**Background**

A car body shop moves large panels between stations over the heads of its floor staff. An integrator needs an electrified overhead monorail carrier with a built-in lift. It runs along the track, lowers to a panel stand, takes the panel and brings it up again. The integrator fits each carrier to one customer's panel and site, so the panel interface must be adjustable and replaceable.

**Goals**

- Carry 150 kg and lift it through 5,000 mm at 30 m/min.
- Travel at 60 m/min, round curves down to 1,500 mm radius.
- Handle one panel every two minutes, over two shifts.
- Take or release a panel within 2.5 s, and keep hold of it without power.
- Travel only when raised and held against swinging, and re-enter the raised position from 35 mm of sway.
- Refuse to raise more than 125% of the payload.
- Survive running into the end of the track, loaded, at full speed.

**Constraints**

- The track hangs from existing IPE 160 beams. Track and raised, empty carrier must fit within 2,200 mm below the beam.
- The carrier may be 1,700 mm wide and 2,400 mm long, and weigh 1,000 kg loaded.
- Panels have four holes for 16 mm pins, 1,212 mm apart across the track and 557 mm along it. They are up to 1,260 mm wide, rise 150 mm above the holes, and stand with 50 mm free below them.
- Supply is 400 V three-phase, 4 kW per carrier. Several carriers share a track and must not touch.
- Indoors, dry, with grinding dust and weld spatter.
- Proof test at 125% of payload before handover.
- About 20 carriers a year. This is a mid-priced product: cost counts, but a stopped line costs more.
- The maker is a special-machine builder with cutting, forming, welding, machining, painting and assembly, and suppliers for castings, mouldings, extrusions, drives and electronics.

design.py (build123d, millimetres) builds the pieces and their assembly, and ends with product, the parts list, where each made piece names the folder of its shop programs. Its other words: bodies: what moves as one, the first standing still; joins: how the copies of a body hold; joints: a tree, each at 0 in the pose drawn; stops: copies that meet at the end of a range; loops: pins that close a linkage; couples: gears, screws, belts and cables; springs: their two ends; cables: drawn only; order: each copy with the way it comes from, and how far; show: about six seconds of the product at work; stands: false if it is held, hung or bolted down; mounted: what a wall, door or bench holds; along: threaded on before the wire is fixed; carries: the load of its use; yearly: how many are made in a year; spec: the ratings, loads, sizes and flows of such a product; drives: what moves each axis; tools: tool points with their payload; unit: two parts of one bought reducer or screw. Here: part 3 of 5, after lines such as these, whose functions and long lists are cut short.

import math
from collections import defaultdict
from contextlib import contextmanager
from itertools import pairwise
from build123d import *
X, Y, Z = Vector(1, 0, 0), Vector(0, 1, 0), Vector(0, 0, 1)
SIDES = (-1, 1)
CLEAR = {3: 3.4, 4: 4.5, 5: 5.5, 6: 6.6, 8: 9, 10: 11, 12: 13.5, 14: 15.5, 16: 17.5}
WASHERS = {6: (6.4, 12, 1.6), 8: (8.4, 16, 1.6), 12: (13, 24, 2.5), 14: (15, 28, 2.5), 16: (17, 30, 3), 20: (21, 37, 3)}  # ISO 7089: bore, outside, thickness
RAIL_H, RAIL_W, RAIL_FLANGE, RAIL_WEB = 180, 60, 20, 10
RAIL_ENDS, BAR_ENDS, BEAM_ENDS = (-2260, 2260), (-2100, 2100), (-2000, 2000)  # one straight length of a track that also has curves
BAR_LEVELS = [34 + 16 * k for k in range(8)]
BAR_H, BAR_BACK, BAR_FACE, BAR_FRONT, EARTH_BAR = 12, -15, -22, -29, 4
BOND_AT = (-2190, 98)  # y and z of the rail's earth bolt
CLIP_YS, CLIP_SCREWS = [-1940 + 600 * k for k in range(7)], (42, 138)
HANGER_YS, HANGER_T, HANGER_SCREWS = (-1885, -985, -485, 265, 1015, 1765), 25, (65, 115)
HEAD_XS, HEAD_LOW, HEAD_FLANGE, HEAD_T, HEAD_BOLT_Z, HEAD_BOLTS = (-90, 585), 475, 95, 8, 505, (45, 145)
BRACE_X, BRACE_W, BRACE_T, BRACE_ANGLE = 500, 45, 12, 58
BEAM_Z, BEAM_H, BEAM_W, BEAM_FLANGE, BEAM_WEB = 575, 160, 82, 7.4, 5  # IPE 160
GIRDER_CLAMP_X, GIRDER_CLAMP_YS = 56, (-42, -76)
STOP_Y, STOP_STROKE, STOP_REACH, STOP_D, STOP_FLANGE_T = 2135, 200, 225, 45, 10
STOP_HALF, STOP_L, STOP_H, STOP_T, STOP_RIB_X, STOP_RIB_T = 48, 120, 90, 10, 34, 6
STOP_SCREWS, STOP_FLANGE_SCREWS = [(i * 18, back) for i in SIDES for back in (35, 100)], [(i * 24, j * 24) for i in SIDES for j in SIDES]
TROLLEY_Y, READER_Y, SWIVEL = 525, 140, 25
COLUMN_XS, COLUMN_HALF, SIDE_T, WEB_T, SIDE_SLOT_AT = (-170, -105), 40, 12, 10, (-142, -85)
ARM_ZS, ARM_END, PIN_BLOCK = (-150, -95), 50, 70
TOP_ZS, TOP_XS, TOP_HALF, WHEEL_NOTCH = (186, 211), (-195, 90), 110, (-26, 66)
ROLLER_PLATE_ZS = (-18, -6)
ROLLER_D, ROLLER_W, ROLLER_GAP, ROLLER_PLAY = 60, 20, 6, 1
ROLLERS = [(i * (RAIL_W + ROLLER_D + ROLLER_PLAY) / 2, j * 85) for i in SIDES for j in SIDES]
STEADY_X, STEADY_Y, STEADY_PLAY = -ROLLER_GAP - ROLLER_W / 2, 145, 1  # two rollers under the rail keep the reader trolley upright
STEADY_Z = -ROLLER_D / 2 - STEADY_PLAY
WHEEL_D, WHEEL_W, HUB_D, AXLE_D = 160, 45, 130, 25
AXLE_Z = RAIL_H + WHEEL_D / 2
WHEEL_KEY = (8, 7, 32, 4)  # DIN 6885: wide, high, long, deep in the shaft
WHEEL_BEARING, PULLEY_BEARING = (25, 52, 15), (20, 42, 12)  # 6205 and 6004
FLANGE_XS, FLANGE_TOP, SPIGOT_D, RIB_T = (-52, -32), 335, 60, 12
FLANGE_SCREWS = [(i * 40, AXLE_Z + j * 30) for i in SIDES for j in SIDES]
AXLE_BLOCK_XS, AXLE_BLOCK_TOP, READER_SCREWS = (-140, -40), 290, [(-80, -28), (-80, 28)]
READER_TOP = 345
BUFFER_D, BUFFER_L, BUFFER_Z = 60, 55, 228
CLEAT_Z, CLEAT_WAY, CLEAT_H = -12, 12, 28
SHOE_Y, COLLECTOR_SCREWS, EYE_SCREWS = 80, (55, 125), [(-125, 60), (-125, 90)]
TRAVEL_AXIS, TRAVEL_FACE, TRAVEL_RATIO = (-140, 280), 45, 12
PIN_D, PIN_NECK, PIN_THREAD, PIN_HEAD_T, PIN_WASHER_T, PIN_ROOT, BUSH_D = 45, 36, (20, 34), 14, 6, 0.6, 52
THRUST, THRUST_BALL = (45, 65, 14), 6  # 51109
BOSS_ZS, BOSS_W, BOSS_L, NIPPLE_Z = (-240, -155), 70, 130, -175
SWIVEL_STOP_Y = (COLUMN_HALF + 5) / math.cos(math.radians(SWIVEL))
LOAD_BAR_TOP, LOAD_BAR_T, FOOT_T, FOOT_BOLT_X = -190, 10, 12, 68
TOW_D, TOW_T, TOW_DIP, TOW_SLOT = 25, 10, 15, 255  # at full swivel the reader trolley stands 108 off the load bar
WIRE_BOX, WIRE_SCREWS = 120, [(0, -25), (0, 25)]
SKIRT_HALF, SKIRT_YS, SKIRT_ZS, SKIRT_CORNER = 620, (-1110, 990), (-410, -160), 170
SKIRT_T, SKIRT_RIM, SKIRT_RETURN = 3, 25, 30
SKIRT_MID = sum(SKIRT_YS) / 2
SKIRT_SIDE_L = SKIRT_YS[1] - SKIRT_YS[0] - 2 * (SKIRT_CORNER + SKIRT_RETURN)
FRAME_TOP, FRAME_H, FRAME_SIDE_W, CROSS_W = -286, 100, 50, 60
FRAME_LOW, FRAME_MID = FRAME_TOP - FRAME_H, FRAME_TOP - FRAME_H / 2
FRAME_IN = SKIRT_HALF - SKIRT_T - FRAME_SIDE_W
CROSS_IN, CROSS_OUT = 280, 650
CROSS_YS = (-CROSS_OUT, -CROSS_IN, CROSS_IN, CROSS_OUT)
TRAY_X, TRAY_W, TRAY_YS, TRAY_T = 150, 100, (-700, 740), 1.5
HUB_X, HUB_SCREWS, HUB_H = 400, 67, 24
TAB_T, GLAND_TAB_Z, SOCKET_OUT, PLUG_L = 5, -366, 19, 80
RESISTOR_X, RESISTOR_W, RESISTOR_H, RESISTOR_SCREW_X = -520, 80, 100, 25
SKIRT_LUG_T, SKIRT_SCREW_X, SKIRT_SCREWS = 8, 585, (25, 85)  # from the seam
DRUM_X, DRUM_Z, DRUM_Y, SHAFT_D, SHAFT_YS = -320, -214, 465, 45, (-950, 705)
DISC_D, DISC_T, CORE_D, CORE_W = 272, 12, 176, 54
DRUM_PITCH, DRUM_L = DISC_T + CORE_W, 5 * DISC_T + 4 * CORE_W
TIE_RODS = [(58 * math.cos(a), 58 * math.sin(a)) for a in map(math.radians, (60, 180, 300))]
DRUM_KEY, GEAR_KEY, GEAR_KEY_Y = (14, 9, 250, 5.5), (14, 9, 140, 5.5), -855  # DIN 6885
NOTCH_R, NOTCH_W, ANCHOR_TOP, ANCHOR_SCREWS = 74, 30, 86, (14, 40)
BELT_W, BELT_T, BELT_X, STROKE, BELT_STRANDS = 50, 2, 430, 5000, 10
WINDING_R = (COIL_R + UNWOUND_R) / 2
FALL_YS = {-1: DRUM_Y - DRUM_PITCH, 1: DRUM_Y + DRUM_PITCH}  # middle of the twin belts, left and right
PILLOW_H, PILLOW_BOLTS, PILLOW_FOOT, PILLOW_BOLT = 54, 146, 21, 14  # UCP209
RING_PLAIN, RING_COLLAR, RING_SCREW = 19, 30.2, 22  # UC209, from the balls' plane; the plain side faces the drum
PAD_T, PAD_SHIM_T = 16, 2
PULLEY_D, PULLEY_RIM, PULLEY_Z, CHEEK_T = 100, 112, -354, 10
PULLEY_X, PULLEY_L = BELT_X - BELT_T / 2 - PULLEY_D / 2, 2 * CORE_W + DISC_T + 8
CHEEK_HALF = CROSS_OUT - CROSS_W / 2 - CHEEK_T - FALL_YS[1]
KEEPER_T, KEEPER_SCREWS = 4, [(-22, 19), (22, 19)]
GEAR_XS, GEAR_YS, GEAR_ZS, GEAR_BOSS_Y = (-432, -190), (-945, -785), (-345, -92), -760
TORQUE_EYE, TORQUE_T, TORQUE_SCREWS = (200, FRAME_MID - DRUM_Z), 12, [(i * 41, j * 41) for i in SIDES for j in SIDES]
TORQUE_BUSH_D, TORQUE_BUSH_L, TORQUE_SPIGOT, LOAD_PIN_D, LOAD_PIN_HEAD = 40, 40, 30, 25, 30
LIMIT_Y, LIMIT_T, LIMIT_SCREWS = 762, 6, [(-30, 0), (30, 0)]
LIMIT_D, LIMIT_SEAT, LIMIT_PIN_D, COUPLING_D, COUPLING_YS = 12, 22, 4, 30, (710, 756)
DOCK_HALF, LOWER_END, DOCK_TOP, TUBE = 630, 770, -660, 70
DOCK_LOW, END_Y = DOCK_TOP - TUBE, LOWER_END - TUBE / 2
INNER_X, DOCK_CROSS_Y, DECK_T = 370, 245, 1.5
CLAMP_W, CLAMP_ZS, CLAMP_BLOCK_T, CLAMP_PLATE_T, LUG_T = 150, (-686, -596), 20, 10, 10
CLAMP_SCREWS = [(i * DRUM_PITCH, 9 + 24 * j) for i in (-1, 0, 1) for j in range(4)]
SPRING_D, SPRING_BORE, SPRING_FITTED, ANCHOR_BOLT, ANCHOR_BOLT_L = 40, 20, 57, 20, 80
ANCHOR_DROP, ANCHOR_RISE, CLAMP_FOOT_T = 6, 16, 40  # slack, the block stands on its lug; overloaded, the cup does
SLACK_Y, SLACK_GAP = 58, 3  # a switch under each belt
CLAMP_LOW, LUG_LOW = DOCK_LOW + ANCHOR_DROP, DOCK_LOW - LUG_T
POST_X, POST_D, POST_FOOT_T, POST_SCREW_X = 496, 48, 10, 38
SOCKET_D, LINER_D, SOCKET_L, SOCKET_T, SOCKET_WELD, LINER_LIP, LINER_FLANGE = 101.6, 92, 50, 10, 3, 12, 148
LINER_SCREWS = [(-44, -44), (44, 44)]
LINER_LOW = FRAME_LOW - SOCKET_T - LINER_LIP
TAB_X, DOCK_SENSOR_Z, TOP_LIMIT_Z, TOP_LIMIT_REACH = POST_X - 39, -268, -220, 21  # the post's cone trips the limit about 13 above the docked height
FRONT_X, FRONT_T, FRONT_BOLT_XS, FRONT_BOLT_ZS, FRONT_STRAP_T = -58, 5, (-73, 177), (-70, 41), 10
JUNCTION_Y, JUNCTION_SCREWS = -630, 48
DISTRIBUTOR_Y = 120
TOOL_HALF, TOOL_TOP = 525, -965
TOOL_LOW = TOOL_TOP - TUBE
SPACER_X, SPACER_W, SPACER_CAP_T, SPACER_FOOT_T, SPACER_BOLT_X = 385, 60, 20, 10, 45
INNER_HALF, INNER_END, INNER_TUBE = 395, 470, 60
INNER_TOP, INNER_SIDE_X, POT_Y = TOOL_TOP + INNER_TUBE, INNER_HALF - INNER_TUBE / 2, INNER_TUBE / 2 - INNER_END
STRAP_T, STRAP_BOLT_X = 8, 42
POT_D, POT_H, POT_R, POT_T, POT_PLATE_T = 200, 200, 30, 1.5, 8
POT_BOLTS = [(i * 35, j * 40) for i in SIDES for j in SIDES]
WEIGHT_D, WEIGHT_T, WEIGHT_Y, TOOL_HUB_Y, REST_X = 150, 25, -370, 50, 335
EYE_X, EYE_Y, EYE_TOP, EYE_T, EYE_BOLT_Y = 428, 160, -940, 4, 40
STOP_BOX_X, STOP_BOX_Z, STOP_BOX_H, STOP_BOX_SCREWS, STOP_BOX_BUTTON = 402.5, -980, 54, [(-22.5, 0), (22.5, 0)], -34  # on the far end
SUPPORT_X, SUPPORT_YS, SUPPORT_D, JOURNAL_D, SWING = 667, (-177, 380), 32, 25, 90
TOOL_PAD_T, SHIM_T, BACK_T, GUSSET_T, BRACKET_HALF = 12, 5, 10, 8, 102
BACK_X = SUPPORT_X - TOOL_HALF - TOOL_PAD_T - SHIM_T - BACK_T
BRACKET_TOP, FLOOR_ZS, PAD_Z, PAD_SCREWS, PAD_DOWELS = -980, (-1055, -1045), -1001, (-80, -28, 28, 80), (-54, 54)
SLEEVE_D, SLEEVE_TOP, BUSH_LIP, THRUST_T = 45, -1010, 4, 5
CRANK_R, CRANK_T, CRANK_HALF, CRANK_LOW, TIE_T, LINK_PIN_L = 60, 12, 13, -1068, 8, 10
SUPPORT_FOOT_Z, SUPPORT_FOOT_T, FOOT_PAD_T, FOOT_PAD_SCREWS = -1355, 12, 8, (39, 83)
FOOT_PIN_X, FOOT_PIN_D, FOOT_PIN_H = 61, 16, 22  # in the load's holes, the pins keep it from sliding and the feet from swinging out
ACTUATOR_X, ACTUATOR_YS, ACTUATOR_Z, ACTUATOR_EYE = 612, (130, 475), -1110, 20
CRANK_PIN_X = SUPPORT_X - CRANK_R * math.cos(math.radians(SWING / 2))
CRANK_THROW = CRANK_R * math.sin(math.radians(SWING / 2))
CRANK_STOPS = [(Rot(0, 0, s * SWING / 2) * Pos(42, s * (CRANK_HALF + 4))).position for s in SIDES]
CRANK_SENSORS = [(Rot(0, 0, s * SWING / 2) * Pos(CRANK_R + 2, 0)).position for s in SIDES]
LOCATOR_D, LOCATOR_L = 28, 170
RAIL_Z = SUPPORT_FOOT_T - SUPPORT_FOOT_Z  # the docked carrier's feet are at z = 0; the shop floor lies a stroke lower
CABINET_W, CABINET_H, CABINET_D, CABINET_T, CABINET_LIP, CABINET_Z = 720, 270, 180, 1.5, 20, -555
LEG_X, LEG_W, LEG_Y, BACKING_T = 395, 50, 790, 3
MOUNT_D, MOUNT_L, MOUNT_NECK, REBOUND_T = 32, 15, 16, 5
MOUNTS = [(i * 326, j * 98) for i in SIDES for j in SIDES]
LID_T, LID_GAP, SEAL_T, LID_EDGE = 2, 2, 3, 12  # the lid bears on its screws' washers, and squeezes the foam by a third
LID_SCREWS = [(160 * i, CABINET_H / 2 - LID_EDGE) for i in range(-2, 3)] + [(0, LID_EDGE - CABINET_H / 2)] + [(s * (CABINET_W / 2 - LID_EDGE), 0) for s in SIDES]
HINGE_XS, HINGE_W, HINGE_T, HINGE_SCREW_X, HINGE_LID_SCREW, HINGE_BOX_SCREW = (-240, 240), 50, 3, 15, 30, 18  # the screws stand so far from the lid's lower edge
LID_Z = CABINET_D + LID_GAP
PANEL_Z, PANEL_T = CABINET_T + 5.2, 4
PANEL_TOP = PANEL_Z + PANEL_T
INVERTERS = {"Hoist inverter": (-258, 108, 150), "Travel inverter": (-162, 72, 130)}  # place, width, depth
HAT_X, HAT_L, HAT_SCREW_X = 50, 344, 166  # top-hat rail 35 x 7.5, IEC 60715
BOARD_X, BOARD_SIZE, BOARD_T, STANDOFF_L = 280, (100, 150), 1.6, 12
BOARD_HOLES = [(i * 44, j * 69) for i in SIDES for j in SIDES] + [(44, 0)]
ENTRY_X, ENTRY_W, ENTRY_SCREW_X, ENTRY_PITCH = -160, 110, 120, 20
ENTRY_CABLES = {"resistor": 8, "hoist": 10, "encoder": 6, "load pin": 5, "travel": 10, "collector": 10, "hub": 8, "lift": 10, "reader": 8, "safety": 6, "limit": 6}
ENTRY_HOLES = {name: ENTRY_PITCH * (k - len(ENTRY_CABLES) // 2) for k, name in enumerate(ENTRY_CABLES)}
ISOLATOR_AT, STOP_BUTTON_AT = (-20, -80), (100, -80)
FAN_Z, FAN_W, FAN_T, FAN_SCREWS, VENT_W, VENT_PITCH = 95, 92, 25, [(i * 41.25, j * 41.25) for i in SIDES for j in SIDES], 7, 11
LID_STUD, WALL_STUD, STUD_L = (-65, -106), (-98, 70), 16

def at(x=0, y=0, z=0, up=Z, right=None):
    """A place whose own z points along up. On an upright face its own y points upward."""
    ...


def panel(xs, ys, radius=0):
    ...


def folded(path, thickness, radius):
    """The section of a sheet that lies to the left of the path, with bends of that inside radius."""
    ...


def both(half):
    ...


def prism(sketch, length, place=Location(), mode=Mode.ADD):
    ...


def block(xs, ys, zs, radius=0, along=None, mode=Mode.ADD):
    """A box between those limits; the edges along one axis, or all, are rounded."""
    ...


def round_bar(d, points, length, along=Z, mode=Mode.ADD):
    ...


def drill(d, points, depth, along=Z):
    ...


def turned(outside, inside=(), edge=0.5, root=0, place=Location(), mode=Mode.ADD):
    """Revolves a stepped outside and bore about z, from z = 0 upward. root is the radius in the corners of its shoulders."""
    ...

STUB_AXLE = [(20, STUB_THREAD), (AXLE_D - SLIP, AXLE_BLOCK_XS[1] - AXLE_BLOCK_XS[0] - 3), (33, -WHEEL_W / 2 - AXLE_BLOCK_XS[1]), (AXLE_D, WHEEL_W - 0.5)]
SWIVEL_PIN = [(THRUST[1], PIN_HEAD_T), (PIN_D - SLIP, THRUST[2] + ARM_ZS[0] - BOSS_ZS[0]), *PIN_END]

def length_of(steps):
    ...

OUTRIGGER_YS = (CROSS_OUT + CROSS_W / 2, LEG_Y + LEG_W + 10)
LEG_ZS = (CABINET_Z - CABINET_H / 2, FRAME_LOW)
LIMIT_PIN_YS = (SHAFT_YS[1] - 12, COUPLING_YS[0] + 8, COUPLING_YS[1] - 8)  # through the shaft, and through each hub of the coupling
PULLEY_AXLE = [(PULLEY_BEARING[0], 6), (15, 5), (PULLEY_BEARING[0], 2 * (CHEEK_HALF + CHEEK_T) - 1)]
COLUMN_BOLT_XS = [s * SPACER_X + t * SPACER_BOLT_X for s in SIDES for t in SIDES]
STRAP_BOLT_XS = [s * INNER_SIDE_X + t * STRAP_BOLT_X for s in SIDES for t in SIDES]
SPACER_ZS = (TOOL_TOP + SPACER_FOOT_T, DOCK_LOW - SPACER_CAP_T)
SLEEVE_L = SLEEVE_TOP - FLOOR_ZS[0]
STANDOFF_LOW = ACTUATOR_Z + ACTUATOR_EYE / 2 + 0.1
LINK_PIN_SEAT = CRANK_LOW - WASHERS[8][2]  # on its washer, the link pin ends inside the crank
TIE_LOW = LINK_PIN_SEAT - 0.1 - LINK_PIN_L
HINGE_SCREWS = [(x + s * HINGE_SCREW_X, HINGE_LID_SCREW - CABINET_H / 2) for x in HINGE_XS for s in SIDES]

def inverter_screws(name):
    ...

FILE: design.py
def make_inverter(name):
    x, width, depth = INVERTERS[name]
    with BuildPart() as part:
        block((x - width / 2, x + width / 2), both(75), (0, 4), 4, Axis.Z)
        block((x - width / 2, x + width / 2), both(62), (4, depth), 4, Axis.Z)
        for k in range(-(width // 24), width // 24 + 1):
            block((x + 9 * k - 2.5, x + 9 * k + 2.5), both(62), (8, 45), mode=Mode.SUBTRACT)
        block((x - 26, x + 26), (10, 50), (depth - 2, depth), mode=Mode.SUBTRACT)
        drill(CLEAR[4], inverter_screws(name), 4)
    return part.part


def make_hat_rail():
    with BuildPart() as part:
        prism(folded([(-17.5, 6.5), (-13.5, 6.5), (-13.5, 0), (13.5, 0), (13.5, 6.5), (17.5, 6.5)], 1, 0.5), HAT_L, at(-HAT_L / 2, up=X))
        drill(CLEAR[4], [(s * HAT_SCREW_X, 0) for s in SIDES], 1)
    return part.part


SWITCHGEAR = {"Terminal block": (-130, 60, 80, 90), "Circuit breaker": (-72, 54, 85, 76), "Contactor": (-21, 45, 78, 90), "Brake contactor": (26, 45, 78, 90),
              "Safety relay": (61, 22.5, 100, 115), "Branch protector": (83, 18, 90, 100), "Power supply": (126, 62, 130, 130)}


def make_switchgear(name):
    """A device that clips on the top-hat rail; SWITCHGEAR has its place, width, height and depth."""
    _, width, height, depth = SWITCHGEAR[name]
    with BuildPart() as part:
        block(both(width / 2), both(height / 2), (4, depth - 14))
        block(both(width / 2), both(22.5), (depth - 14, depth))
        block(both(width / 2), both(13.7), (4, 7.5), mode=Mode.SUBTRACT)
        block(both(width / 2), both(17.5), (6.5, 7.5), mode=Mode.SUBTRACT)
    return part.part


def make_control_board():
    with BuildPart() as part:
        prism(panel(both(BOARD_SIZE[0] / 2), both(BOARD_SIZE[1] / 2)), BOARD_T)
        drill(3.2, BOARD_HOLES, BOARD_T)
    return part.part


def make_cable_entry():
    """Split grommets that seal and grip the cables."""
    with BuildPart() as part:
        block(both(ENTRY_SCREW_X + 9), both(20), (0, 10), 6, Axis.Z)
        for name, d in ENTRY_CABLES.items():
            drill(d, [(ENTRY_HOLES[name], 0)], 10)
        drill(CLEAR[5], [(s * ENTRY_SCREW_X, 0) for s in SIDES], 10)
    return part.part


def make_lid_hinge():
    """About the lid's lower outer edge. The lid swings down on it once its screws are undone; both leaves are drawn as one."""
    with BuildPart() as part:
        block(both(HINGE_W / 2), (0, HINGE_LID_SCREW + 8), (0, HINGE_T))
        block(both(HINGE_W / 2), (-HINGE_T, 0), (-HINGE_BOX_SCREW - 8, 0))
        round_bar(2.8 * HINGE_T, [(-HINGE_W / 2, -HINGE_T, HINGE_T)], HINGE_W, X)
        drill(CLEAR[5], [(s * HINGE_SCREW_X, HINGE_LID_SCREW) for s in SIDES], HINGE_T)
        drill(CLEAR[5], [(s * HINGE_SCREW_X, 0, -HINGE_BOX_SCREW) for s in SIDES], HINGE_T, -Y)
    return part.part


def make_stop_button():
    with BuildPart() as part:
        turned([(22, 14), (30, 8), (20, 10), (40, 12)], edge=1, place=Pos(0, 0, -14))
    return part.part


def make_isolator_handle():
    with BuildPart() as part:
        round_bar(22, [(0, 0, -14)], 14)
        block(both(32), both(32), (0, 6), 5, Axis.Z)
        round_bar(50, [(0, 0, 6)], 8)
        block(both(6), both(25), (14, 32), 3, Axis.Z)
    return part.part


def make_switch_block(half):
    with BuildPart() as part:
        block(both(half), both(22), (0, 48), 3, Axis.Z)
        drill(22, [(0, 0)], 14)
    return part.part


# ---- Where each copy stands, what it moves with, and when it goes in

PLACES, BODIES, JOINS, JOINTS, ORDER = defaultdict(list), defaultdict(list), [], [], []
BENCHES = [{"steps": [], "body": "track", "origin": Pos(0, 0, RAIL_Z)}]


def numbers(vector):
    return [round(v, 3) for v in vector]


def point(x, y, z):
    return numbers((x, y, z + RAIL_Z))


def heading(way):
    return numbers(Plane(BENCHES[-1]["origin"] * at(up=way)).z_dir)


def copy(piece, place=Location(), body=None):
    PLACES[piece].append(BENCHES[-1]["origin"] * place)
    name = f"{piece}-{len(PLACES[piece])}"
    BODIES[body or BENCHES[-1]["body"]].append(name)
    return name


def step(names, way, travel=60):
    """way is where it comes from, or a list of moves from its place outward."""
    if isinstance(way, list):
        BENCHES[-1]["steps"].append({"put": names, "path": [numbers(Vector(heading(move.normalized())) * move.length) for move in way]})
    else:
        BENCHES[-1]["steps"].append({"put": names, "from": heading(way), "travel": travel})
    return names


def fit(piece, *places, way=None, travel=60, body=None):
    """Puts copies in, each along its own z unless a way is given."""
    names, ways = [], defaultdict(list)
    for place in places or [Location()]:
        names.append(copy(piece, place, body))
        ways[tuple(numbers(way or Plane(place).z_dir))].append(names[-1])
    for direction, some in ways.items():
        step(some, Vector(direction), travel)
    return names


@contextmanager
def group(name, way, travel=100, body=None, origin=Location()):
    """What is built aside, in its own coordinates, and then goes in as one."""
    BENCHES.append({"steps": [], "body": body or BENCHES[-1]["body"], "origin": BENCHES[-1]["origin"] * origin})
    yield
    ORDER.append({"group": name, "steps": BENCHES.pop()["steps"]})
    step([f"@{name}"], way, travel)


def join(kind, some, others):
    JOINS.extend([a, b, kind] for a in some for b in others)
    return some


def weld(some, *others):
    """Seams from each of some to each of the others: MIG, and the earth studs by stud gun."""
    return join("weld", some, sum(others, []))


def weld_sleeves(piece, tubes, xs, height):
    """Through each of those hollow sections, ground flush."""
    for name in tubes:
        kind, _, k = name.rpartition("-")
        place = BENCHES[-1]["origin"].inverse() * PLACES[kind][int(k) - 1]
        weld(fit(piece, *(place * Pos(x, 0, -height / 2) for x in xs), travel=height + 10), [name])


def fit_rivet_nuts(size, places, section):
    join("crimp", fit(f"Rivet nut M{size}", *places, travel=20), section)


def fit_bolts(piece, size, *places, travel=60):
    """Each on a plain washer."""
    fit(f"Washer M{size}", *places, travel=10)
    fit(piece, *(place * Pos(0, 0, WASHERS[size][2]) for place in places), travel=travel)


def fit_earth_nut(stud):
    fit("Lock nut M6", stud * Pos(0, 0, 1), travel=20)


def hinge(name, on, moves, place, **more):
    plane = Plane(BENCHES[-1]["origin"] * place)
    JOINTS.append({"name": name, "type": "hinge", "on": on, "moves": moves, "at": numbers(plane.origin), "axis": numbers(plane.z_dir), **more})


def bearing(size, place, fixed, hub, way):
    rings = step([copy(f"Bearing {size} inner ring", place, fixed), copy(f"Bearing {size} outer ring", place)], way)
    join("press", rings[1:], hub)


def gearmotor(name, place, rotor):
    parts = [copy(f"{name} {part}", place) for part in ("motor housing", "motor stator", "brake", "fan cowl", "terminal box")]
    hinge(rotor, BENCHES[-1]["body"], rotor, place)
    return parts + [copy(f"{name} motor rotor", place, rotor)]


def mitred_frame(kind, half, end, z, size, flipped=False):
    near = fit(f"{kind} end", at(0, size / 2 - end, z))
    left = fit(f"{kind} side", at(size / 2 - half, 0, z, *((-Z, Y) if flipped else (Z, -Y))), way=-X)
    right = fit(f"{kind} side", at(half - size / 2, 0, z, right=Y), way=X)
    far = fit(f"{kind} end", at(0, end - size / 2, z, right=-X), way=Y)
    weld(near + far, left, right)
    return {-1: near, 1: far}, {-1: left, 1: right}


def build_track():
    beam = fit("Beam", at(z=BEAM_Z))
    for k, y in enumerate(HANGER_YS, 1):
        with group(f"hanger {k}", -Z, origin=Pos(0, y, 0)):
            bracket = fit("Hanger bracket", at(0, HANGER_T, 0, -Y))
            weld(fit("Hanger brace", at(BRACE_X, BRACE_T, HEAD_BOLT_Z, -Y)), bracket)
            fit("Hanger head", at(up=X), way=-Y)
            fit_bolts("Bolt M16x30, thread lock", 16, *(at(x, -HEAD_T, HEAD_BOLT_Z, -Y) for x in HEAD_BOLTS))
            fit_bolts("Bolt M12x30, thread lock", 12, at(BRACE_X, -HEAD_T, HEAD_BOLT_Z, -Y))
        for s in SIDES:
            join("clamp", fit("Girder clamp", *(at(s * GIRDER_CLAMP_X, y + v, BEAM_Z, right=s * X) for v in GIRDER_CLAMP_YS), way=s * X), beam)
    fit_bolts("Bolt M12x30, thread lock", 12, *(at(s * GIRDER_CLAMP_X, y + v, BEAM_Z - HEAD_T, -Z) for y in HANGER_YS for v in GIRDER_CLAMP_YS for s in SIDES))
    fit("Rail", way=-X)
    fit("Button screw M10x25, thread lock", *(at(-RAIL_WEB / 2, y + HANGER_T / 2, z, -X) for y in HANGER_YS for z in HANGER_SCREWS))
    clips = fit("Bar clip", *(at(y=y) for y in CLIP_YS), way=-X)
    fit("Bar cap", at(y=BAR_ENDS[1]), way=-X)
    fit("Button screw M5x16", *(at(RAIL_WEB / 2, y, z, X) for y in (*CLIP_YS, BAR_ENDS[1]) for z in CLIP_SCREWS))
    for k, z in enumerate(BAR_LEVELS):
        join("clamp", fit("Earth bar" if k == EARTH_BAR else "Conductor bar", at(z=z), way=-X), clips)
    fit("Cap screw M6x20", at(-RAIL_WEB / 2, *BOND_AT, -X))
    fit("Lock nut M6", at(RAIL_WEB / 2, *BOND_AT, X))


def close_track():
    """The feed and the stops go on once the carrier is on the rail."""
    fit("Bar feed", at(y=BAR_ENDS[0]), way=-Y, travel=25)
    fit("Button screw M5x16", *(at(RAIL_WEB / 2, BAR_ENDS[0], z, X) for z in CLIP_SCREWS))
    for s, name in zip(SIDES, ("front stop", "rear stop")):
        place, axis = at(0, s * STOP_Y, RAIL_H, right=s * X), at(0, s * STOP_Y, BUFFER_Z, -s * Y)
        with group(name, Z):
            base = fit("Stop base", place)
            upright = weld(fit("End stop", axis * Pos(0, 0, -STOP_T)), base)
            weld(fit("Stop gusset", *(place * at(x, up=X) for x in (STOP_RIB_X, -STOP_RIB_X - STOP_RIB_T)), way=Z), base, upright)
        fit("Cap screw M10x30, thread lock", *(place * Pos(x, back, STOP_T) for x, back in STOP_SCREWS))
        step([copy("Buffer cylinder", axis), copy("Buffer plunger", axis)], -s * Y, STOP_STROKE + 60)
        fit("Cap screw M8x20, thread lock", *(axis * Pos(x, y, STOP_FLANGE_T) for x, y in STOP_FLANGE_SCREWS))


def trolley_frame():
    """The weldment that all three trolleys share; gives its top plate, far side plate and roller plate."""
    pin_block = fit("Pin block")
    near, far = fit("Trolley side", at(0, SIDE_T - COLUMN_HALF, 0, -Y)), fit("Trolley side", at(0, COLUMN_HALF, 0, -Y), way=Y)
    weld(pin_block, near, far)
    weld(fit("Trolley back", at(COLUMN_XS[0], up=X), way=-X), near, far)
    weld(fit("Trolley web", at(COLUMN_XS[1] - WEB_T, up=X)), near, far)
    shelf = weld(fit("Roller plate", at(z=ROLLER_PLATE_ZS[0]), way=X), near, far)
    return weld(fit("Trolley top", at(z=TOP_ZS[0])), near, far), far, shelf


def fit_roller(body, place):
    name = f"guide roller {len(PLACES['Guide roller']) + 1}"
    step([copy("Roller stud", place), copy("Guide roller", place, name)], Plane(place).z_dir, 30)
    hinge(name, body, name, place * Pos(0, 0, ROLLER_GAP + ROLLER_W / 2))


def fit_rollers(body):
    for z, up in ((TOP_ZS[0], -Z), (ROLLER_PLATE_ZS[1], Z)):
        for x, y in ROLLERS:
            fit_roller(body, at(x, y, z, up))


def on_axle(x, up=X):
    return at(x, 0, AXLE_Z, up, Z)


def fit_wheel_screw(body):
    fit("Wheel washer", on_axle(WHEEL_W / 2), body=body)
    fit("Cap screw M10x25, thread lock", on_axle(WHEEL_W / 2 + 5), body=body)


def build_drive_trolley():
    body, wheel = "drive trolley", "drive wheel"
    with group(body, Z, body=body, origin=Pos(0, -TROLLEY_Y, 0)):
        with group("drive trolley frame", Z):
            top, far, _ = trolley_frame()
            flange = weld(fit("Gear flange", at(FLANGE_XS[0], up=X), way=Z), top)
            weld(fit("Wheel guard", at(0, RIB_T - TOP_HALF, 0, -Y), at(0, TOP_HALF, 0, -Y), way=Z), top, flange)
            weld(fit("Cable guard", at(0, COLUMN_HALF + 5, 0, -Y), way=Y), far)
        fit_rollers(body)
        motor = gearmotor("Travel", at(TRAVEL_AXIS[0], TRAVEL_FACE, TRAVEL_AXIS[1], Y, -Z), "travel rotor")
        step([copy("Travel gear case"), copy("Travel gear shaft", on_axle(0), wheel), *motor], -X, 120)
        fit("Cap screw M8x30, thread lock", *(at(FLANGE_XS[1], y, z, X) for y, z in FLANGE_SCREWS))
        fit("Wheel key", at(z=AXLE_Z + AXLE_D / 2 - WHEEL_KEY[3]), body=wheel)
        with group(wheel, X, 140, wheel):
            hub = fit("Drive hub", on_axle(-WHEEL_W / 2))
            join("glue", fit("Wheel tyre", on_axle(-WHEEL_W / 2)), hub)
        fit_wheel_screw(wheel)
        hinge(wheel, body, wheel, on_axle(0))
        shoes = [copy("Collector shoe", at(0, -SHOE_Y, z)) for k, z in enumerate(BAR_LEVELS) if k != EARTH_BAR] + [copy("Earth shoe", at(0, s * SHOE_Y, BAR_LEVELS[EARTH_BAR])) for s in SIDES]
        step([copy("Collector"), *shoes, *(copy("Collector terminal", at(COLUMN_XS[1] + 28, -TOP_HALF, z, -Y)) for z in BAR_LEVELS)], X)
        fit("Cap screw M6x16, thread lock", *(at(COLUMN_XS[1] + 8, 0, z, X) for z in COLLECTOR_SCREWS))
        fit("Distance sensor", at(0, -COLUMN_HALF, 0, -Y))
        fit("Cap screw M6x35", *(at(x, -COLUMN_HALF - 24, z, -Y) for x, z in EYE_SCREWS))
        fit("Cable cleat", at(COLUMN_XS[0], 0, CLEAT_Z, -X))
        fit("Cap screw M6x35", at(COLUMN_XS[0] - CLEAT_H, 0, CLEAT_Z, -X))
        fit("Buffer", at(0, -TOP_HALF, BUFFER_Z, -Y))


def build_free_trolley(kind, y):
    body, wheel = f"{kind} trolley", f"{kind} wheel"
    with group(body, Z, body=body, origin=Pos(0, y, 0)):
        with group(f"{body} frame", Z):
            top, _, shelf = trolley_frame()
            weld(fit("Axle block"), top)
            if kind == "idler":
                weld(fit("Buffer plate", at(0, TOP_HALF, 0, -Y), way=Z), top)
            else:
                weld(fit("Roller lug", at(STEADY_X - SIDE_T, up=X), at(STEADY_X, up=-X), way=-Z), shelf)
        fit_rollers(body)
        fit("Stub axle", on_axle(AXLE_BLOCK_XS[1] - length_of(STUB_AXLE[:2])), travel=230)
        fit("Washer M20", on_axle(AXLE_BLOCK_XS[0], -X))
        fit("Lock nut M20", on_axle(AXLE_BLOCK_XS[0] - 3, -X))
        with group(wheel, X, 140, wheel):
            hub = fit("Idler hub", on_axle(-WHEEL_W / 2))
            join("glue", fit("Wheel tyre", on_axle(-WHEEL_W / 2)), hub)
            bearing("6205", on_axle(-WHEEL_W / 2), body, hub, -X)
            fit("Bearing spacer", on_axle(WHEEL_BEARING[2] - WHEEL_W / 2), body=body)
            bearing("6205", on_axle(WHEEL_W / 2 - WHEEL_BEARING[2]), body, hub, X)
        fit_wheel_screw(body)
        hinge(wheel, body, wheel, on_axle(0))
        if kind == "idler":
            fit("Buffer", at(0, TOP_HALF, BUFFER_Z, Y))
        else:
            step([copy("Reader box"), copy("Reader head")], Z)
            fit("Cap screw M5x65", *(at(x, side, READER_TOP) for x, side in READER_SCREWS))
            fit("Tow pin", at(z=LOAD_BAR_TOP - TOW_DIP), way=-Z, travel=100)
            fit_pin_nut(0, body)
            for s in SIDES:
                fit_roller(body, at(STEADY_X, s * STEADY_Y, STEADY_Z, X))


def fit_pin_nut(y, body):
    fit("Pin washer", at(0, y, ARM_ZS[1]), travel=40, body=body)
    fit("Lock nut M20", at(0, y, ARM_ZS[1] + PIN_WASHER_T), travel=35, body=body)


def build_running_gear():
    bolts = [(s * FOOT_BOLT_X, y) for y in CROSS_YS for s in SIDES]
    with group("running gear", Z, 300):
        with group("load bar", Z):
            feet = fit("Load bar foot", *(at(0, y, FRAME_TOP) for y in CROSS_YS))
            bosses = fit("Swivel boss", *(at(y=s * TROLLEY_Y) for s in SIDES))
            plates = weld(fit("Load bar plate", at(BOSS_W / 2, up=X)) + fit("Load bar plate", at(-BOSS_W / 2 - LOAD_BAR_T, up=X), way=-X), feet, bosses)
            weld(fit("Tow plate", at(z=LOAD_BAR_TOP)), plates)
        for s, boss in zip(SIDES, bosses):
            y = s * TROLLEY_Y
            join("press", fit("Swivel bush", at(0, y, BOSS_ZS[0] + 1), travel=100), [boss])
            join("press", fit("Swivel stop", at(0, y + SWIVEL_STOP_Y, BOSS_ZS[1] - 20)), [boss])
            fit("Grease nipple", at(0, y - BOSS_L / 2, NIPPLE_Z, -Y))
        fit("Bolt M12x130", *(at(x, y, FRAME_TOP + FOOT_T) for x, y in bolts), travel=140)
        fit("Wire encoder", at(z=LOAD_BAR_TOP), way=-Z, travel=140)
        fit("Cap screw M6x20", *(at(x, y, LOAD_BAR_TOP + TOW_T) for x, y in WIRE_SCREWS))
        build_drive_trolley()
        build_free_trolley("idler", TROLLEY_Y)
        build_free_trolley("reader", READER_Y)
        for s, body in zip(SIDES, ("drive trolley", "idler trolley")):
            y, low = s * TROLLEY_Y, BOSS_ZS[0] - THRUST[2]
            step([copy("Thrust bearing shaft washer", at(0, y, low), body), copy("Thrust bearing housing washer", at(0, y, low + THRUST[2] / 2))], -Z)
            fit("Swivel pin", at(0, y, low - SWIVEL_PIN[0][1]), way=-Z, travel=220, body=body)
            fit_pin_nut(y, body)
    fit("Lock nut M12", *(at(x, y, FRAME_LOW, -Z) for x, y in bolts))


DOCK_TABS = {s: at(s * (TAB_X + TAB_T), s * END_Y, 0, -s * X) for s in SIDES}
GRIP_TAB = at(0, POT_Y, GLAND_TAB_Z, right=-Y)
RESISTOR = at(RESISTOR_X, 0, FRAME_TOP)

UPPER_HUB = at(HUB_X, -CROSS_IN, FRAME_TOP, right=-X)
FRAME_STUD = at(LEG_X, LEG_Y + LEG_W, CABINET_Z + WALL_STUD[0], Y)


def build_upper_frame():
    with group("upper frame", Z):
        crosses = fit("Front cross", at(0, CROSS_YS[0], FRAME_MID)) + fit("Frame cross", *(at(0, y, FRAME_MID) for y in CROSS_YS[1:]))
        weld_sleeves("Frame sleeve", crosses, both(FOOT_BOLT_X), FRAME_H)
        outer = {-1: crosses[:1], 1: crosses[3:]}
        sides = {s: weld(fit("Frame side", at(s * (FRAME_IN + FRAME_SIDE_W / 2), SKIRT_MID, FRAME_MID, right=s * Y), way=s * X), crosses) for s in SIDES}
        for cross, y in zip(crosses, CROSS_YS):
            weld(fit("Bearing pad", at(DRUM_X, y, FRAME_TOP)), [cross])
        outriggers, legs = [], []
        for s in SIDES:
            outriggers += weld(fit("Outrigger", at(s * LEG_X, sum(OUTRIGGER_YS) / 2, FRAME_MID, right=Y), way=Y), outer[1])
            legs += weld(fit("Cabinet leg", at(s * LEG_X, LEG_Y + LEG_W / 2, sum(LEG_ZS) / 2, X, Z), way=-Z), outriggers[-1:])
            for inner in (FALL_YS[1] - CHEEK_HALF - CHEEK_T, FALL_YS[1] + CHEEK_HALF):
                weld(fit("Pulley cheek", at(PULLEY_X, s * (inner + CHEEK_T / 2) + CHEEK_T / 2, PULLEY_Z, -Y), way=Z), sides[1])
            plate = weld(fit("Socket plate", at(z=FRAME_LOW - SOCKET_T, right=s * X), way=-Z), sides[s], outer[s])
            weld(fit("Docking socket", at(s * POST_X, s * END_Y, FRAME_LOW - SOCKET_T), way=-Z, travel=80), plate)
        weld(fit("Cabinet backing", at(0, LEG_Y, 0, -Y)), legs)
        weld(fit("Earth stud", FRAME_STUD), legs[1:])
        for s, place in DOCK_TABS.items():
            weld(fit("Sensor tab", place, way=Z), outer[s])
        weld(fit("Gland tab", GRIP_TAB), crosses[1:2])
        weld(fit("Torque post", at(DRUM_X + TORQUE_EYE[0], CROSS_W / 2 - CROSS_OUT, FRAME_MID, -Y), travel=80), outer[-1])
        weld(fit("Limit bracket", at(DRUM_X, LIMIT_Y + LIMIT_T, DRUM_Z, -Y), way=Z), outriggers[:1])
        for s in SIDES:
            weld(fit("Skirt side", at(s * SKIRT_HALF, SKIRT_MID, 0, -s * Y), way=s * X), sides[s])
    fit_earth_nut(FRAME_STUD)
    for s, name in zip(SIDES, ("front skirt", "rear skirt")):
        screws = {t: [at(t * SKIRT_SCREW_X, SKIRT_MID + s * (SKIRT_SIDE_L / 2 - back), FRAME_TOP) for back in SKIRT_SCREWS] for t in SIDES}
        for t in SIDES:
            fit_rivet_nuts(6, screws[t], sides[t])
        with group(name, s * Y, 120, origin=at(0, SKIRT_MID + s * SKIRT_SIDE_L / 2, right=s * X)):
            end = fit("Skirt end", at(z=SKIRT_ZS[0]))
            weld(fit("Skirt lug", at(z=FRAME_TOP), at(z=FRAME_TOP + SKIRT_LUG_T, up=-Z, right=-X), way=-Y), end)
            weld(fit("Skirt rim", at(z=SKIRT_ZS[0]), way=-Z) + fit("Skirt rim", at(z=SKIRT_ZS[1] - SKIRT_T)), end)
        fit("Washer M6", *(place * Pos(0, 0, SKIRT_LUG_T) for place in screws[-1] + screws[1]))
        fit("Cap screw M6x25, thread lock", *(place * Pos(0, 0, SKIRT_LUG_T + 1.6) for place in screws[-1] + screws[1]))
        liner = at(s * POST_X, s * END_Y, LINER_LOW)
        fit("Socket liner" if s < 0 else "Slotted liner", liner, way=-Z, travel=80)
        fit("Liner screw, thread lock", *(liner * at(x, y, LINER_LIP, -Z) for x, y in LINER_SCREWS))
    fit("Proximity sensor", *(place * Pos(0, DOCK_SENSOR_Z, TAB_T) for place in DOCK_TABS.values()), travel=30)
    fit("Top limit switch", *(place * Pos(0, TOP_LIMIT_Z, TAB_T) for place in DOCK_TABS.values()), travel=30)
    fit("Cable socket", GRIP_TAB * at(up=-Z))
    fit("Cable plug", GRIP_TAB * at(z=12 - SOCKET_OUT, up=-Z))
    screws = {t: [RESISTOR * Pos(s * RESISTOR_SCREW_X, t * CROSS_IN) for s in SIDES] for t in SIDES}
    for t, cross in zip(SIDES, crosses[1:3]):
        fit_rivet_nuts(5, screws[t], [cross])
    fit("Braking resistor", RESISTOR, travel=140)
    fit("Button screw M5x12", *(place * Pos(0, 0, 2) for place in screws[-1] + screws[1]))
    for cross, y in zip(crosses, CROSS_YS):
        fit_rivet_nuts(5, [at(TRAY_X, y, FRAME_TOP)], [cross])
    fit("Cable tray", at(TRAY_X, 0, FRAME_TOP, -Y), way=Z)
    fit("Button screw M5x12", *(at(TRAY_X, y, FRAME_TOP + TRAY_T) for y in CROSS_YS))
    fit_hub(UPPER_HUB, crosses[1:2])
    fit("Bearing shim", *(at(DRUM_X, y, FRAME_TOP + PAD_T) for y in CROSS_YS))


def fit_hub(place, section):
    fit_rivet_nuts(5, [place * Pos(s * HUB_SCREWS, 0) for s in SIDES], section)
    fit("Sensor hub", place)
    fit("Cap screw M5x35", *(place * Pos(s * HUB_SCREWS, 0, HUB_H) for s in SIDES))


def fit_pulley(s, name):
    def along(offset):
        return at(PULLEY_X, s * (FALL_YS[1] + offset), PULLEY_Z, s * Y)

    face = -CHEEK_HALF - CHEEK_T
    with group(name, Z, 150, name):
        pulley = fit("Belt pulley", along(-PULLEY_L / 2))
        bearing("6004", along(-PULLEY_L / 2), "frame", pulley, -s * Y)
        bearing("6004", along(PULLEY_L / 2 - PULLEY_BEARING[2]), "frame", pulley, s * Y)
        fit("Pulley axle", along(face + 0.5 - length_of(PULLEY_AXLE[:2])), travel=200, body="frame")
        fit("Pulley spacer", *(along(t * PULLEY_L / 2) * Rot(90 - 90 * t, 0, 0) for t in SIDES), body="frame")
    hinge(name, "frame", name, along(0))
    keeper = along(face) * Rot(0, 180, 0)
    fit("Keeper plate", keeper, way=Z)
    fit("Bolt M6x14, thread lock", *(keeper * Pos(x, y, KEEPER_T) for x, y in KEEPER_SCREWS), travel=30)


def on_shaft(y, up=Y):
    return at(DRUM_X, y, DRUM_Z, up, Z)


def build_drum(s, name):
    """Cores and discs go on the shaft one by one, and the tie rods lock them only there."""
    origin, levels = on_shaft(s * (DRUM_Y - DRUM_L / 2), s * Y), [DISC_T + k * DRUM_PITCH for k in range(4)]
    with group(name, s * Y, 650, origin=origin):
        fit("Drum disc")
        fit("Drum tie rod", *(at(x, y, DRUM_L + 12) for x, y in TIE_RODS))
        fit("Lock nut M10", *(at(x, y, 0, -Z) for x, y in TIE_RODS))
    for z in levels:
        fit("Drum core", origin * Pos(0, 0, z), travel=650)
        fit("Drum disc", origin * Pos(0, 0, z + CORE_W), travel=650)
    fit("Lock nut M10", *(origin * Pos(x, y, DRUM_L) for x, y in TIE_RODS))
    fit("Belt anchor", *(origin * Pos(0, 0, z) for z in levels), way=Z)
    fit("Countersunk screw M6x25, thread lock", *(origin * at(ANCHOR_TOP, 0, z + offset, X) for z in levels for offset in ANCHOR_SCREWS))
    BENCHES[-1]["steps"].append({"put": [copy("Belt coil", origin * Pos(0, 0, z)) for z in levels], "in_place": "wound"})


def fit_pillow_block(y):
    way = Y if y > 0 else -Y
    collar = way if abs(y) > DRUM_Y else -way
    step([copy("Pillow block", at(DRUM_X, y, DRUM_Z, collar), "frame"), copy("Pillow block inner ring", on_shaft(y, collar))], way, 720)
    fit("Set screw M6x6, thread lock", on_shaft(y, collar) * at(SHAFT_D / 2 + 6, 0, RING_SCREW, X))


def fit_shaft_key(piece, y, key):
    fit(piece, at(DRUM_X, y, DRUM_Z + SHAFT_D / 2 - key[3], right=Y))


def build_hoist():
    middle = sum(GEAR_YS) / 2
    with group("hoist", Z, 300, "drums"):
        shaft = fit("Drum shaft", at(DRUM_X, 0, DRUM_Z))
        for s, name in zip(SIDES, ("front drum", "rear drum")):
            fit_pillow_block(s * CROSS_IN)
            fit("Drum spacer", on_shaft(s * (CROSS_IN + RING_PLAIN), s * Y), travel=660)
            fit_shaft_key("Drum key", s * DRUM_Y, DRUM_KEY)
            build_drum(s, name)
            fit("Drum spacer", on_shaft(s * (DRUM_Y + DRUM_L / 2), s * Y), travel=360)
            fit_pillow_block(s * CROSS_OUT)
        fit("Gear spacer", on_shaft(-CROSS_OUT - RING_COLLAR, -Y), travel=300)
        fit_shaft_key("Gear key", GEAR_KEY_Y, GEAR_KEY)
        with group("hoist gearmotor", -Y, 220, "frame"):
            motor = gearmotor("Hoist", at(GEAR_XS[1], middle, DRUM_Z, X), "hoist rotor")
            plug = copy("Hoist oil plug", at(GEAR_XS[1] - 20, middle - 40, GEAR_ZS[1] - 50 / 3, Vector(2, 0, 3).normalized(), Y))
            step([copy("Hoist gear case"), copy("Hoist gear shaft", on_shaft(SHAFT_YS[0]), "drums"), plug, *motor], Z)
            arm = at(DRUM_X, GEAR_BOSS_Y + TORQUE_T, DRUM_Z, -Y)
            lever = fit("Torque arm", arm, way=Y)
            fit("Cap screw M12x30, thread lock", *(arm * at(x, y, 0, -Z) for x, y in TORQUE_SCREWS))
            eye = arm * Pos(*TORQUE_EYE, TORQUE_T / 2)
            join("press", fit("Torque bush", eye, travel=30), lever)
        fit("Shaft washer", on_shaft(SHAFT_YS[0], -Y))
        fit("Bolt M16x40, thread lock", on_shaft(SHAFT_YS[0] - 8, -Y))
        stub = fit("Limit stub", at(DRUM_X, SHAFT_YS[1] - LIMIT_SEAT, DRUM_Z, Y))
        join("press", fit("Shaft pin", at(DRUM_X, LIMIT_PIN_YS[0], DRUM_Z - SHAFT_D / 2)), shaft + stub)
        coupling = fit("Limit coupling", at(DRUM_X, COUPLING_YS[0], DRUM_Z, Y))
        join("press", fit("Coupling pin", at(DRUM_X, LIMIT_PIN_YS[1], DRUM_Z - COUPLING_D / 2)), coupling + stub)
    hinge("drums", "frame", "drums", on_shaft(0, -Y), range=[0, round(math.degrees(STROKE / WINDING_R))])
    feet = [at(DRUM_X + s * PILLOW_BOLTS / 2, y, DRUM_Z - PILLOW_H + PILLOW_FOOT, right=Y) for y in CROSS_YS for s in SIDES]
    fit_bolts("Bolt M14x45, thread lock", PILLOW_BOLT, *feet)
    step([copy("Load pin, thread lock", eye * Pos(0, 0, -TORQUE_BUSH_L / 2))], [-Y * 75, -Z * 150])
    switch = at(DRUM_X, LIMIT_Y + LIMIT_T, DRUM_Z, Y)
    _, spindle = step([copy("Geared limit switch", switch), copy("Limit switch shaft", switch, "drums")], Y, 50)
    join("press", fit("Coupling pin", at(DRUM_X, LIMIT_PIN_YS[2], DRUM_Z - COUPLING_D / 2), body="drums"), [*coupling, spindle])
    fit_bolts("Bolt M6x16, thread lock", 6, *(switch * at(x, y, -LIMIT_T, -Z) for x, y in LIMIT_SCREWS), travel=20)
    fit_pulley(-1, "front pulley")
    fit_pulley(1, "rear pulley")


CABINET = at(0, LEG_Y + MOUNT_L, CABINET_Z, Y)


def build_cabinet():
    w, h = CABINET_W / 2, CABINET_H / 2
    studs, lid_stud = [at(CABINET_T - w, *WALL_STUD, X), at(-w, *WALL_STUD, -X)], at(*LID_STUD, LID_Z, -Z)
    entry, mounts = at(ENTRY_X, h, ENTRY_W, Y, X), [CABINET * Pos(x, y) for x, y in MOUNTS]
    entry_screws = [entry * Pos(s * ENTRY_SCREW_X, 0) for s in SIDES]
    hinge_screws = [at(x, -h, LID_Z + LID_T - HINGE_BOX_SCREW, -Y, X) for x, _ in HINGE_SCREWS]
    fit("Rubber mount", *mounts, travel=20)
    with group("cabinet", Y, 20, origin=CABINET):
        with group("cabinet shell", Z):
            box = fit("Cabinet")
            wall = weld(fit("Closed end", at(w), way=X), box)
            end = weld(fit("Cabinet end", at(-w, right=-X), way=-X), box)
            weld(fit("Earth stud", *studs, travel=20), end)
        for stud in studs:
            fit_earth_nut(stud)
        join("press", fit("Clinch nut M5", *(place * at(z=-CABINET_T, up=-Z) for place in entry_screws + hinge_screws), travel=20), box)
        for x, y in LID_SCREWS:
            inward = Vector(0, -y).normalized() if y else Vector(-x, 0).normalized()
            nut = step([copy("Clinch nut M5", at(x, y, CABINET_D - CABINET_T, -Z))], [-Z * 5, inward * CABINET_LIP, Z * 30])
            join("press", nut, box if y else wall if x > 0 else end)
        fit("Cable entry", entry)
        fit("Button screw M5x16", *(place * Pos(0, 0, 10) for place in entry_screws))
        join("glue", fit("Lid seal", at(z=CABINET_D)), box)
    fit("Rebound washer", *(place * at(z=-MOUNT_L - BACKING_T, up=-Z) for place in mounts), travel=20)
    fit("Button screw M6x45", *(place * at(z=-MOUNT_L - BACKING_T - REBOUND_T, up=-Z) for place in mounts))
    fit("Nut M6", *(place * Pos(0, 0, CABINET_T) for place in mounts))
    with group("switch panel", Y, 200, origin=CABINET):
        plate = fit("Mounting panel", at(z=PANEL_Z))
        join("press", fit("Board standoff", *(at(BOARD_X + x, y, PANEL_Z) for x, y in BOARD_HOLES), way=-Z), plate)
        with group("switchgear", Z):
            rail = fit("Top-hat rail", at(HAT_X, 0, PANEL_TOP))
            for name, (x, *_) in SWITCHGEAR.items():
                join("clamp", fit(name, at(HAT_X + x, 0, PANEL_TOP), way=X, travel=HAT_L + 10), rail)
        fit("Pan screw M4x6", *(at(HAT_X + s * HAT_SCREW_X, 0, PANEL_TOP + 1) for s in SIDES))
        for name in INVERTERS:
            fit(name, at(z=PANEL_TOP))
            fit("Pan screw M4x8", *(at(x, y, PANEL_TOP + 4) for x, y in inverter_screws(name)))
        fit("Control board", at(BOARD_X, 0, PANEL_Z + STANDOFF_L))
        fit("Pan screw M3x6", *(at(BOARD_X + x, y, PANEL_Z + STANDOFF_L + BOARD_T) for x, y in BOARD_HOLES))
    fit("Lock nut M6", *(place * Pos(0, 0, PANEL_TOP) for place in mounts))
    fan = CABINET * at(CABINET_T - w, 0, FAN_Z, X)
    step([copy("Cabinet fan", fan)], [-X * CABINET_LIP, Y * CABINET_D])
    fit("Pan screw M4x8", *(fan * at(x, y, -CABINET_T, -Z) for x, y in FAN_SCREWS))
    fit("Captive washer", *(CABINET * Pos(x, y, CABINET_D) for x, y in LID_SCREWS), travel=20)
    with group("cabinet lid", Y, origin=CABINET):
        cover = fit("Cabinet lid", at(z=LID_Z))
        weld(fit("Earth stud", lid_stud), cover)
        fit_earth_nut(lid_stud)
        for front, back, place in (("Isolator handle", "Isolator", ISOLATOR_AT), ("Stop button", "Stop contact block", STOP_BUTTON_AT)):
            fit(front, at(*place, LID_Z + LID_T))
            fit(back, at(*place, LID_Z, -Z))
        fit("Lid hinge", *(at(x, -h, LID_Z + LID_T) for x in HINGE_XS))
        fit("Button screw M5x16", *(at(x, y, LID_Z + LID_T + HINGE_T) for x, y in HINGE_SCREWS))
        fit("Lock nut M5", *(at(x, y, LID_Z, -Z) for x, y in HINGE_SCREWS))
    fit("Button screw M5x10", *(CABINET * place * Pos(0, 0, HINGE_T) for place in hinge_screws), *(CABINET * Pos(x, y, LID_Z + LID_T) for x, y in LID_SCREWS))


def support_origin(s, y):
    return at(s * SUPPORT_X, y, 0, right=-s * X)


def build_support(s, y, name, pad):
    driven = y == SUPPORT_YS[1]
    crank = Rot(0, 0, s * SWING / 2)
    with group(f"{name} unit", s * X, origin=support_origin(s, y)):
        with group(f"{name} bracket", Z):
            floor = fit("Actuator floor" if driven else "Bracket floor", at(z=FLOOR_ZS[0]))
            weld(fit("Support sleeve", at(z=FLOOR_ZS[0])), floor)
            back = weld(fit("Bracket back", at(BACK_X, 0, PAD_Z, X)), floor)
            gussets = {t: weld(fit("Bracket gusset", at(0, t * (BRACKET_HALF + GUSSET_T / 2) + GUSSET_T / 2, 0, -Y), way=t * Y), floor, back) for t in SIDES}
            if driven:
                weld(fit("Actuator standoff", at(SUPPORT_X - ACTUATOR_X, -s * (ACTUATOR_YS[1] - y), FLOOR_ZS[0], -Z)), floor)
                weld(fit("Locating pin", at(BACK_X + BACK_T / 2, s * (BRACKET_HALF + GUSSET_T + LOCATOR_D / 2), BRACKET_TOP - 5, -Z)), gussets[s])
        join("press", fit("Support bush", at(z=FLOOR_ZS[0])), [f"Support sleeve-{len(PLACES['Support sleeve'])}"])
        if driven:
            join("press", fit("Crank stop", *(at(p.X, p.Y, FLOOR_ZS[1] - 20) for p in CRANK_STOPS)), floor)
    origin = support_origin(s, y)
    fit("Cap screw M10x25, thread lock", *(origin * at(BACK_X, v, PAD_Z, -X) for v in PAD_SCREWS), travel=30)
    join("press", fit("Pad dowel", *(origin * at(BACK_X, v, PAD_Z, X) for v in PAD_DOWELS), way=s * X, travel=30), pad)
    with group(name, -Z, body=name, origin=origin):
        shaft = fit("Support shaft", at(z=-RAIL_Z) * crank)
        foot = at(z=-RAIL_Z, right=s * Y)
        weld(fit("Support foot", foot, way=-Z), shaft)
        fit("Foot pad", foot * Pos(0, 0, SUPPORT_FOOT_T))
        fit("Countersunk screw M5x16, thread lock", *(foot * Pos(x, 0, SUPPORT_FOOT_T + FOOT_PAD_T) for x in FOOT_PAD_SCREWS))
        fit("Foot pin, thread lock", foot * Pos(FOOT_PIN_X, 0, SUPPORT_FOOT_T))
        lever = fit("Support crank", at(z=CRANK_LOW) * crank, travel=110)
        join("press", fit("Crank pin", crank * at(0, -22.5, CRANK_LOW + CRANK_T / 2, Y)), lever + shaft)
    fit("Thrust washer", origin * Pos(0, 0, SLEEVE_TOP + BUSH_LIP), body=name)
    fit("Lock nut M16", origin * Pos(0, 0, SLEEVE_TOP + BUSH_LIP + THRUST_T), body=name)
    hinge(name, "lift frame", name, at(s * SUPPORT_X, y, SLEEVE_TOP - SLEEVE_L / 2, -s * Z), **({"range": [0, SWING]} if driven else {}))
    if driven:
        fit("Proximity sensor", *(origin * Pos(p.X, p.Y, FLOOR_ZS[1]) for p in CRANK_SENSORS))


def build_linkage(s, side):
    rod, case, ram = f"{side} tie rod", f"{side} actuator", f"{side} actuator rod"
    pins = [at(s * CRANK_PIN_X, y - CRANK_THROW, LINK_PIN_SEAT, -Z) for y in SUPPORT_YS]
    front, rear = Vector(s * CRANK_PIN_X, ACTUATOR_YS[0], ACTUATOR_Z), Vector(s * ACTUATOR_X, ACTUATOR_YS[1], ACTUATOR_Z)
    way = (front - rear).normalized()
    for pin, end in zip(pins, ("front", "rear")):
        fit("Washer M8", pin * Pos(0, 0, -WASHERS[8][2]), travel=20, body=f"{side} {end} support")
    with group(rod, -Z, body=rod):
        bar = fit("Tie rod", at(s * CRANK_PIN_X, SUPPORT_YS[0] - CRANK_THROW, TIE_LOW, right=Y))
        weld(fit("Rod standoff", at(front.X, front.Y, TIE_LOW, -Z)), bar)
    for pin, end in zip(pins, ("front", "rear")):
        fit("Link pin, thread lock", pin, body=f"{side} {end} support")
    step([copy("Actuator case", at(*rear, right=way), case), copy("Actuator rod", at(*front, right=way), ram)], -Z)
    fit("Actuator pin, thread lock", at(rear.X, rear.Y, STANDOFF_LOW, -Z))
    fit("Actuator pin, thread lock", at(front.X, front.Y, STANDOFF_LOW, -Z), body=rod)
    hinge(rod, f"{side} rear support", rod, pins[1] * Pos(0, 0, TIE_T / 2))
    hinge(case, "lift frame", case, at(*rear))
    JOINTS.append({"name": ram, "type": "slide", "on": case, "moves": ram, "at": point(*(rear + way * 200)), "axis": numbers(-way), "range": [0, 2 * CRANK_THROW]})


TOOL_HUB = at(-INNER_SIDE_X, TOOL_HUB_Y, INNER_TOP, right=-Y)
DRIVER = at(INNER_SIDE_X, -TOOL_HUB_Y, INNER_TOP, right=-Y)
STOP_BOX = at(STOP_BOX_X, LOWER_END, STOP_BOX_Z, Y)
COLUMNS = [(s * SPACER_X, t * END_Y) for s in SIDES for t in SIDES]
COLUMN_BOLTS = [(x + s * SPACER_BOLT_X, y) for x, y in COLUMNS for s in SIDES]


def build_tooling():
    with group("tooling frame", Z):
        ends, sides = mitred_frame("Tool", TOOL_HALF, LOWER_END, TOOL_TOP - TUBE / 2, TUBE, flipped=True)
        crosses = weld(fit("Tool cross", *(at(0, y, TOOL_TOP - TUBE / 2) for y in SUPPORT_YS)), *sides.values())
        weld_sleeves("Tube sleeve", ends[-1] + ends[1], COLUMN_BOLT_XS, TUBE)
        weld_sleeves("Tube sleeve", crosses, STRAP_BOLT_XS, TUBE)
        pads = {(s, y): weld(fit("Tooling pad", at(s * TOOL_HALF, y, PAD_Z, s * X)), sides[s]) for s in SIDES for y in SUPPORT_YS}
    fit_rivet_nuts(5, [STOP_BOX * Pos(x, y) for x, y in STOP_BOX_SCREWS], ends[1])
    fit("Stop box", STOP_BOX)
    fit("Cap screw M5x65", *(STOP_BOX * Pos(x, y, STOP_BOX_H) for x, y in STOP_BOX_SCREWS), travel=80)
    fit("Stop button", STOP_BOX * Pos(0, STOP_BOX_BUTTON, STOP_BOX_H))
    for s, side in zip(SIDES, ("left", "right")):
        for y, end in zip(SUPPORT_YS, ("front", "rear")):
            fit("Tooling shim", at(s * (TOOL_HALF + TOOL_PAD_T), y, PAD_Z, s * X))
            build_support(s, y, f"{side} {end} support", pads[s, y])
        build_linkage(s, side)
        screws = [at(s * TOOL_HALF, EYE_Y + t * EYE_BOLT_Y, TOOL_TOP - TUBE / 2, s * X) for t in SIDES]
        fit_rivet_nuts(6, screws, sides[s])
        fit("Sensor bracket", at(0, EYE_Y, 0, s * Y), way=Z)
        fit("Cap screw M6x16, thread lock", *(place * Pos(0, 0, EYE_T) for place in screws))
        fit("Part sensor", at(s * EYE_X, EYE_Y, EYE_TOP))
    with group("inner frame", Z):
        ends, sides = mitred_frame("Inner", INNER_HALF, INNER_END, INNER_TOP - INNER_TUBE / 2, INNER_TUBE)
        weld_sleeves("Inner sleeve", sides[-1] + sides[1], [-WEIGHT_Y], INNER_TUBE)
    straps = [at(s * INNER_SIDE_X, y, INNER_TOP) for s in SIDES for y in SUPPORT_YS]
    fit("Frame strap", *straps)
    fit("Bolt M10x150", *(place * at(s * STRAP_BOLT_X, 0, STRAP_T) for place in straps for s in SIDES), travel=160)
    fit("Lock nut M10", *(place * at(s * STRAP_BOLT_X, 0, TOOL_LOW - INNER_TOP, -Z) for place in straps for s in SIDES))
    fit("Trim weight", at(-INNER_SIDE_X, WEIGHT_Y, INNER_TOP))
    fit("Bolt M12x100", at(-INNER_SIDE_X, WEIGHT_Y, INNER_TOP + WEIGHT_T), travel=110)
    fit("Lock nut M12", at(-INNER_SIDE_X, WEIGHT_Y, TOOL_TOP, -Z))
    fit_rivet_nuts(6, [at(REST_X, POT_Y, INNER_TOP)], ends[-1])
    fit("Rest pad", at(REST_X, POT_Y, INNER_TOP))
    fit("Countersunk screw M6x30, thread lock", at(REST_X, POT_Y, INNER_TOP + 15))
    fit("Pot plate", at(0, POT_Y, INNER_TOP))
    fit("Cable pot", at(0, POT_Y, INNER_TOP + POT_PLATE_T))
    fit("Pot strap", at(0, POT_Y, TOOL_TOP, -Z))
    fit("Cap screw M8x80, thread lock", *(at(x, POT_Y + y, INNER_TOP + POT_PLATE_T + POT_T) for x, y in POT_BOLTS), travel=100)
    fit_hub(TOOL_HUB, sides[-1])
    fit_rivet_nuts(5, [DRIVER * Pos(s * HUB_SCREWS, 0) for s in SIDES], sides[1])
    fit("Actuator driver", DRIVER)
    fit("Cap screw M5x16", *(DRIVER * Pos(s * HUB_SCREWS, 0, 4) for s in SIDES))
    for k, (x, y) in enumerate(COLUMNS, 1):
        with group(f"column {k}", Z):
            foot = fit("Column foot", at(x, y, TOOL_TOP))
            column = weld(fit("Spacer column", at(x, y, sum(SPACER_ZS) / 2, X, Z), way=Z), foot)
            weld(fit("Column cap", at(x, y, SPACER_ZS[1])), column)
    fit("Bolt M10x80, thread lock", *(at(x, y, TOOL_LOW, -Z) for x, y in COLUMN_BOLTS), travel=90)


FALLS = [(s, t * FALL_YS[s]) for s in SIDES for t in SIDES]
FRONT = at(FRONT_X, -LOWER_END, DOCK_TOP - TUBE / 2, -Y)
JUNCTION = at(-INNER_X, JUNCTION_Y, DOCK_TOP)
DISTRIBUTOR = at(0, DISTRIBUTOR_Y, DOCK_TOP, -Z, -X)
SPRINGS, ANCHOR_STOPS = [], []


def anchor_name(s, y):
    return f"{'left' if s < 0 else 'right'} {'front' if y < 0 else 'rear'} anchor"


def fit_belt_clamp(s, y, lug):
    name, x, seat = anchor_name(s, y), s * BELT_X, LUG_LOW - SPRING_FITTED
    face = at(s * (BELT_X - BELT_T / 2), y, CLAMP_ZS[0], s * X)
    switch, _ = fit("Slack switch", *(at(x, y + t * SLACK_Y, LUG_LOW, -Z) for t in SIDES), travel=30)
    with group(name, Z, body=name):
        anchor = fit("Clamp block", face)
        belts = fit("Left belt fall" if s < 0 else "Right belt fall", *(at(x, y + t * DRUM_PITCH / 2) for t in SIDES), way=s * X, travel=20)
        join("clamp", belts, anchor + fit("Clamp plate", face * Pos(0, 0, BELT_T)))
        fit("Cap screw M6x25, thread lock", *(face * Pos(u, v, BELT_T + CLAMP_PLATE_T) for u, v in CLAMP_SCREWS), travel=30)
    spring, = fit("Die spring", at(x, y, seat), way=-Z, travel=30, body=name)
    cup, = fit("Spring cup", at(x, y, seat), way=-Z, travel=50, body=name)
    fit("Anchor bolt, thread lock", at(x, y, CLAMP_LOW, -Z), travel=110, body=name)
    JOINTS.append({"name": name, "type": "slide", "on": "lift frame", "moves": name, "at": point(x, y, LUG_LOW + LUG_T / 2), "axis": [0, 0, 1], "range": [-SLACK_GAP, ANCHOR_RISE], "holds_by": "load"})
    SPRINGS.append({"copy": spring, "from": [name, point(x, y, seat)], "to": ["lift frame", point(x, y, LUG_LOW)]})
    ANCHOR_STOPS.extend({"joint": name, "at": end, "between": pair} for end, pair in ((-SLACK_GAP, [*anchor, switch]), (ANCHOR_RISE, [cup, *lug])))
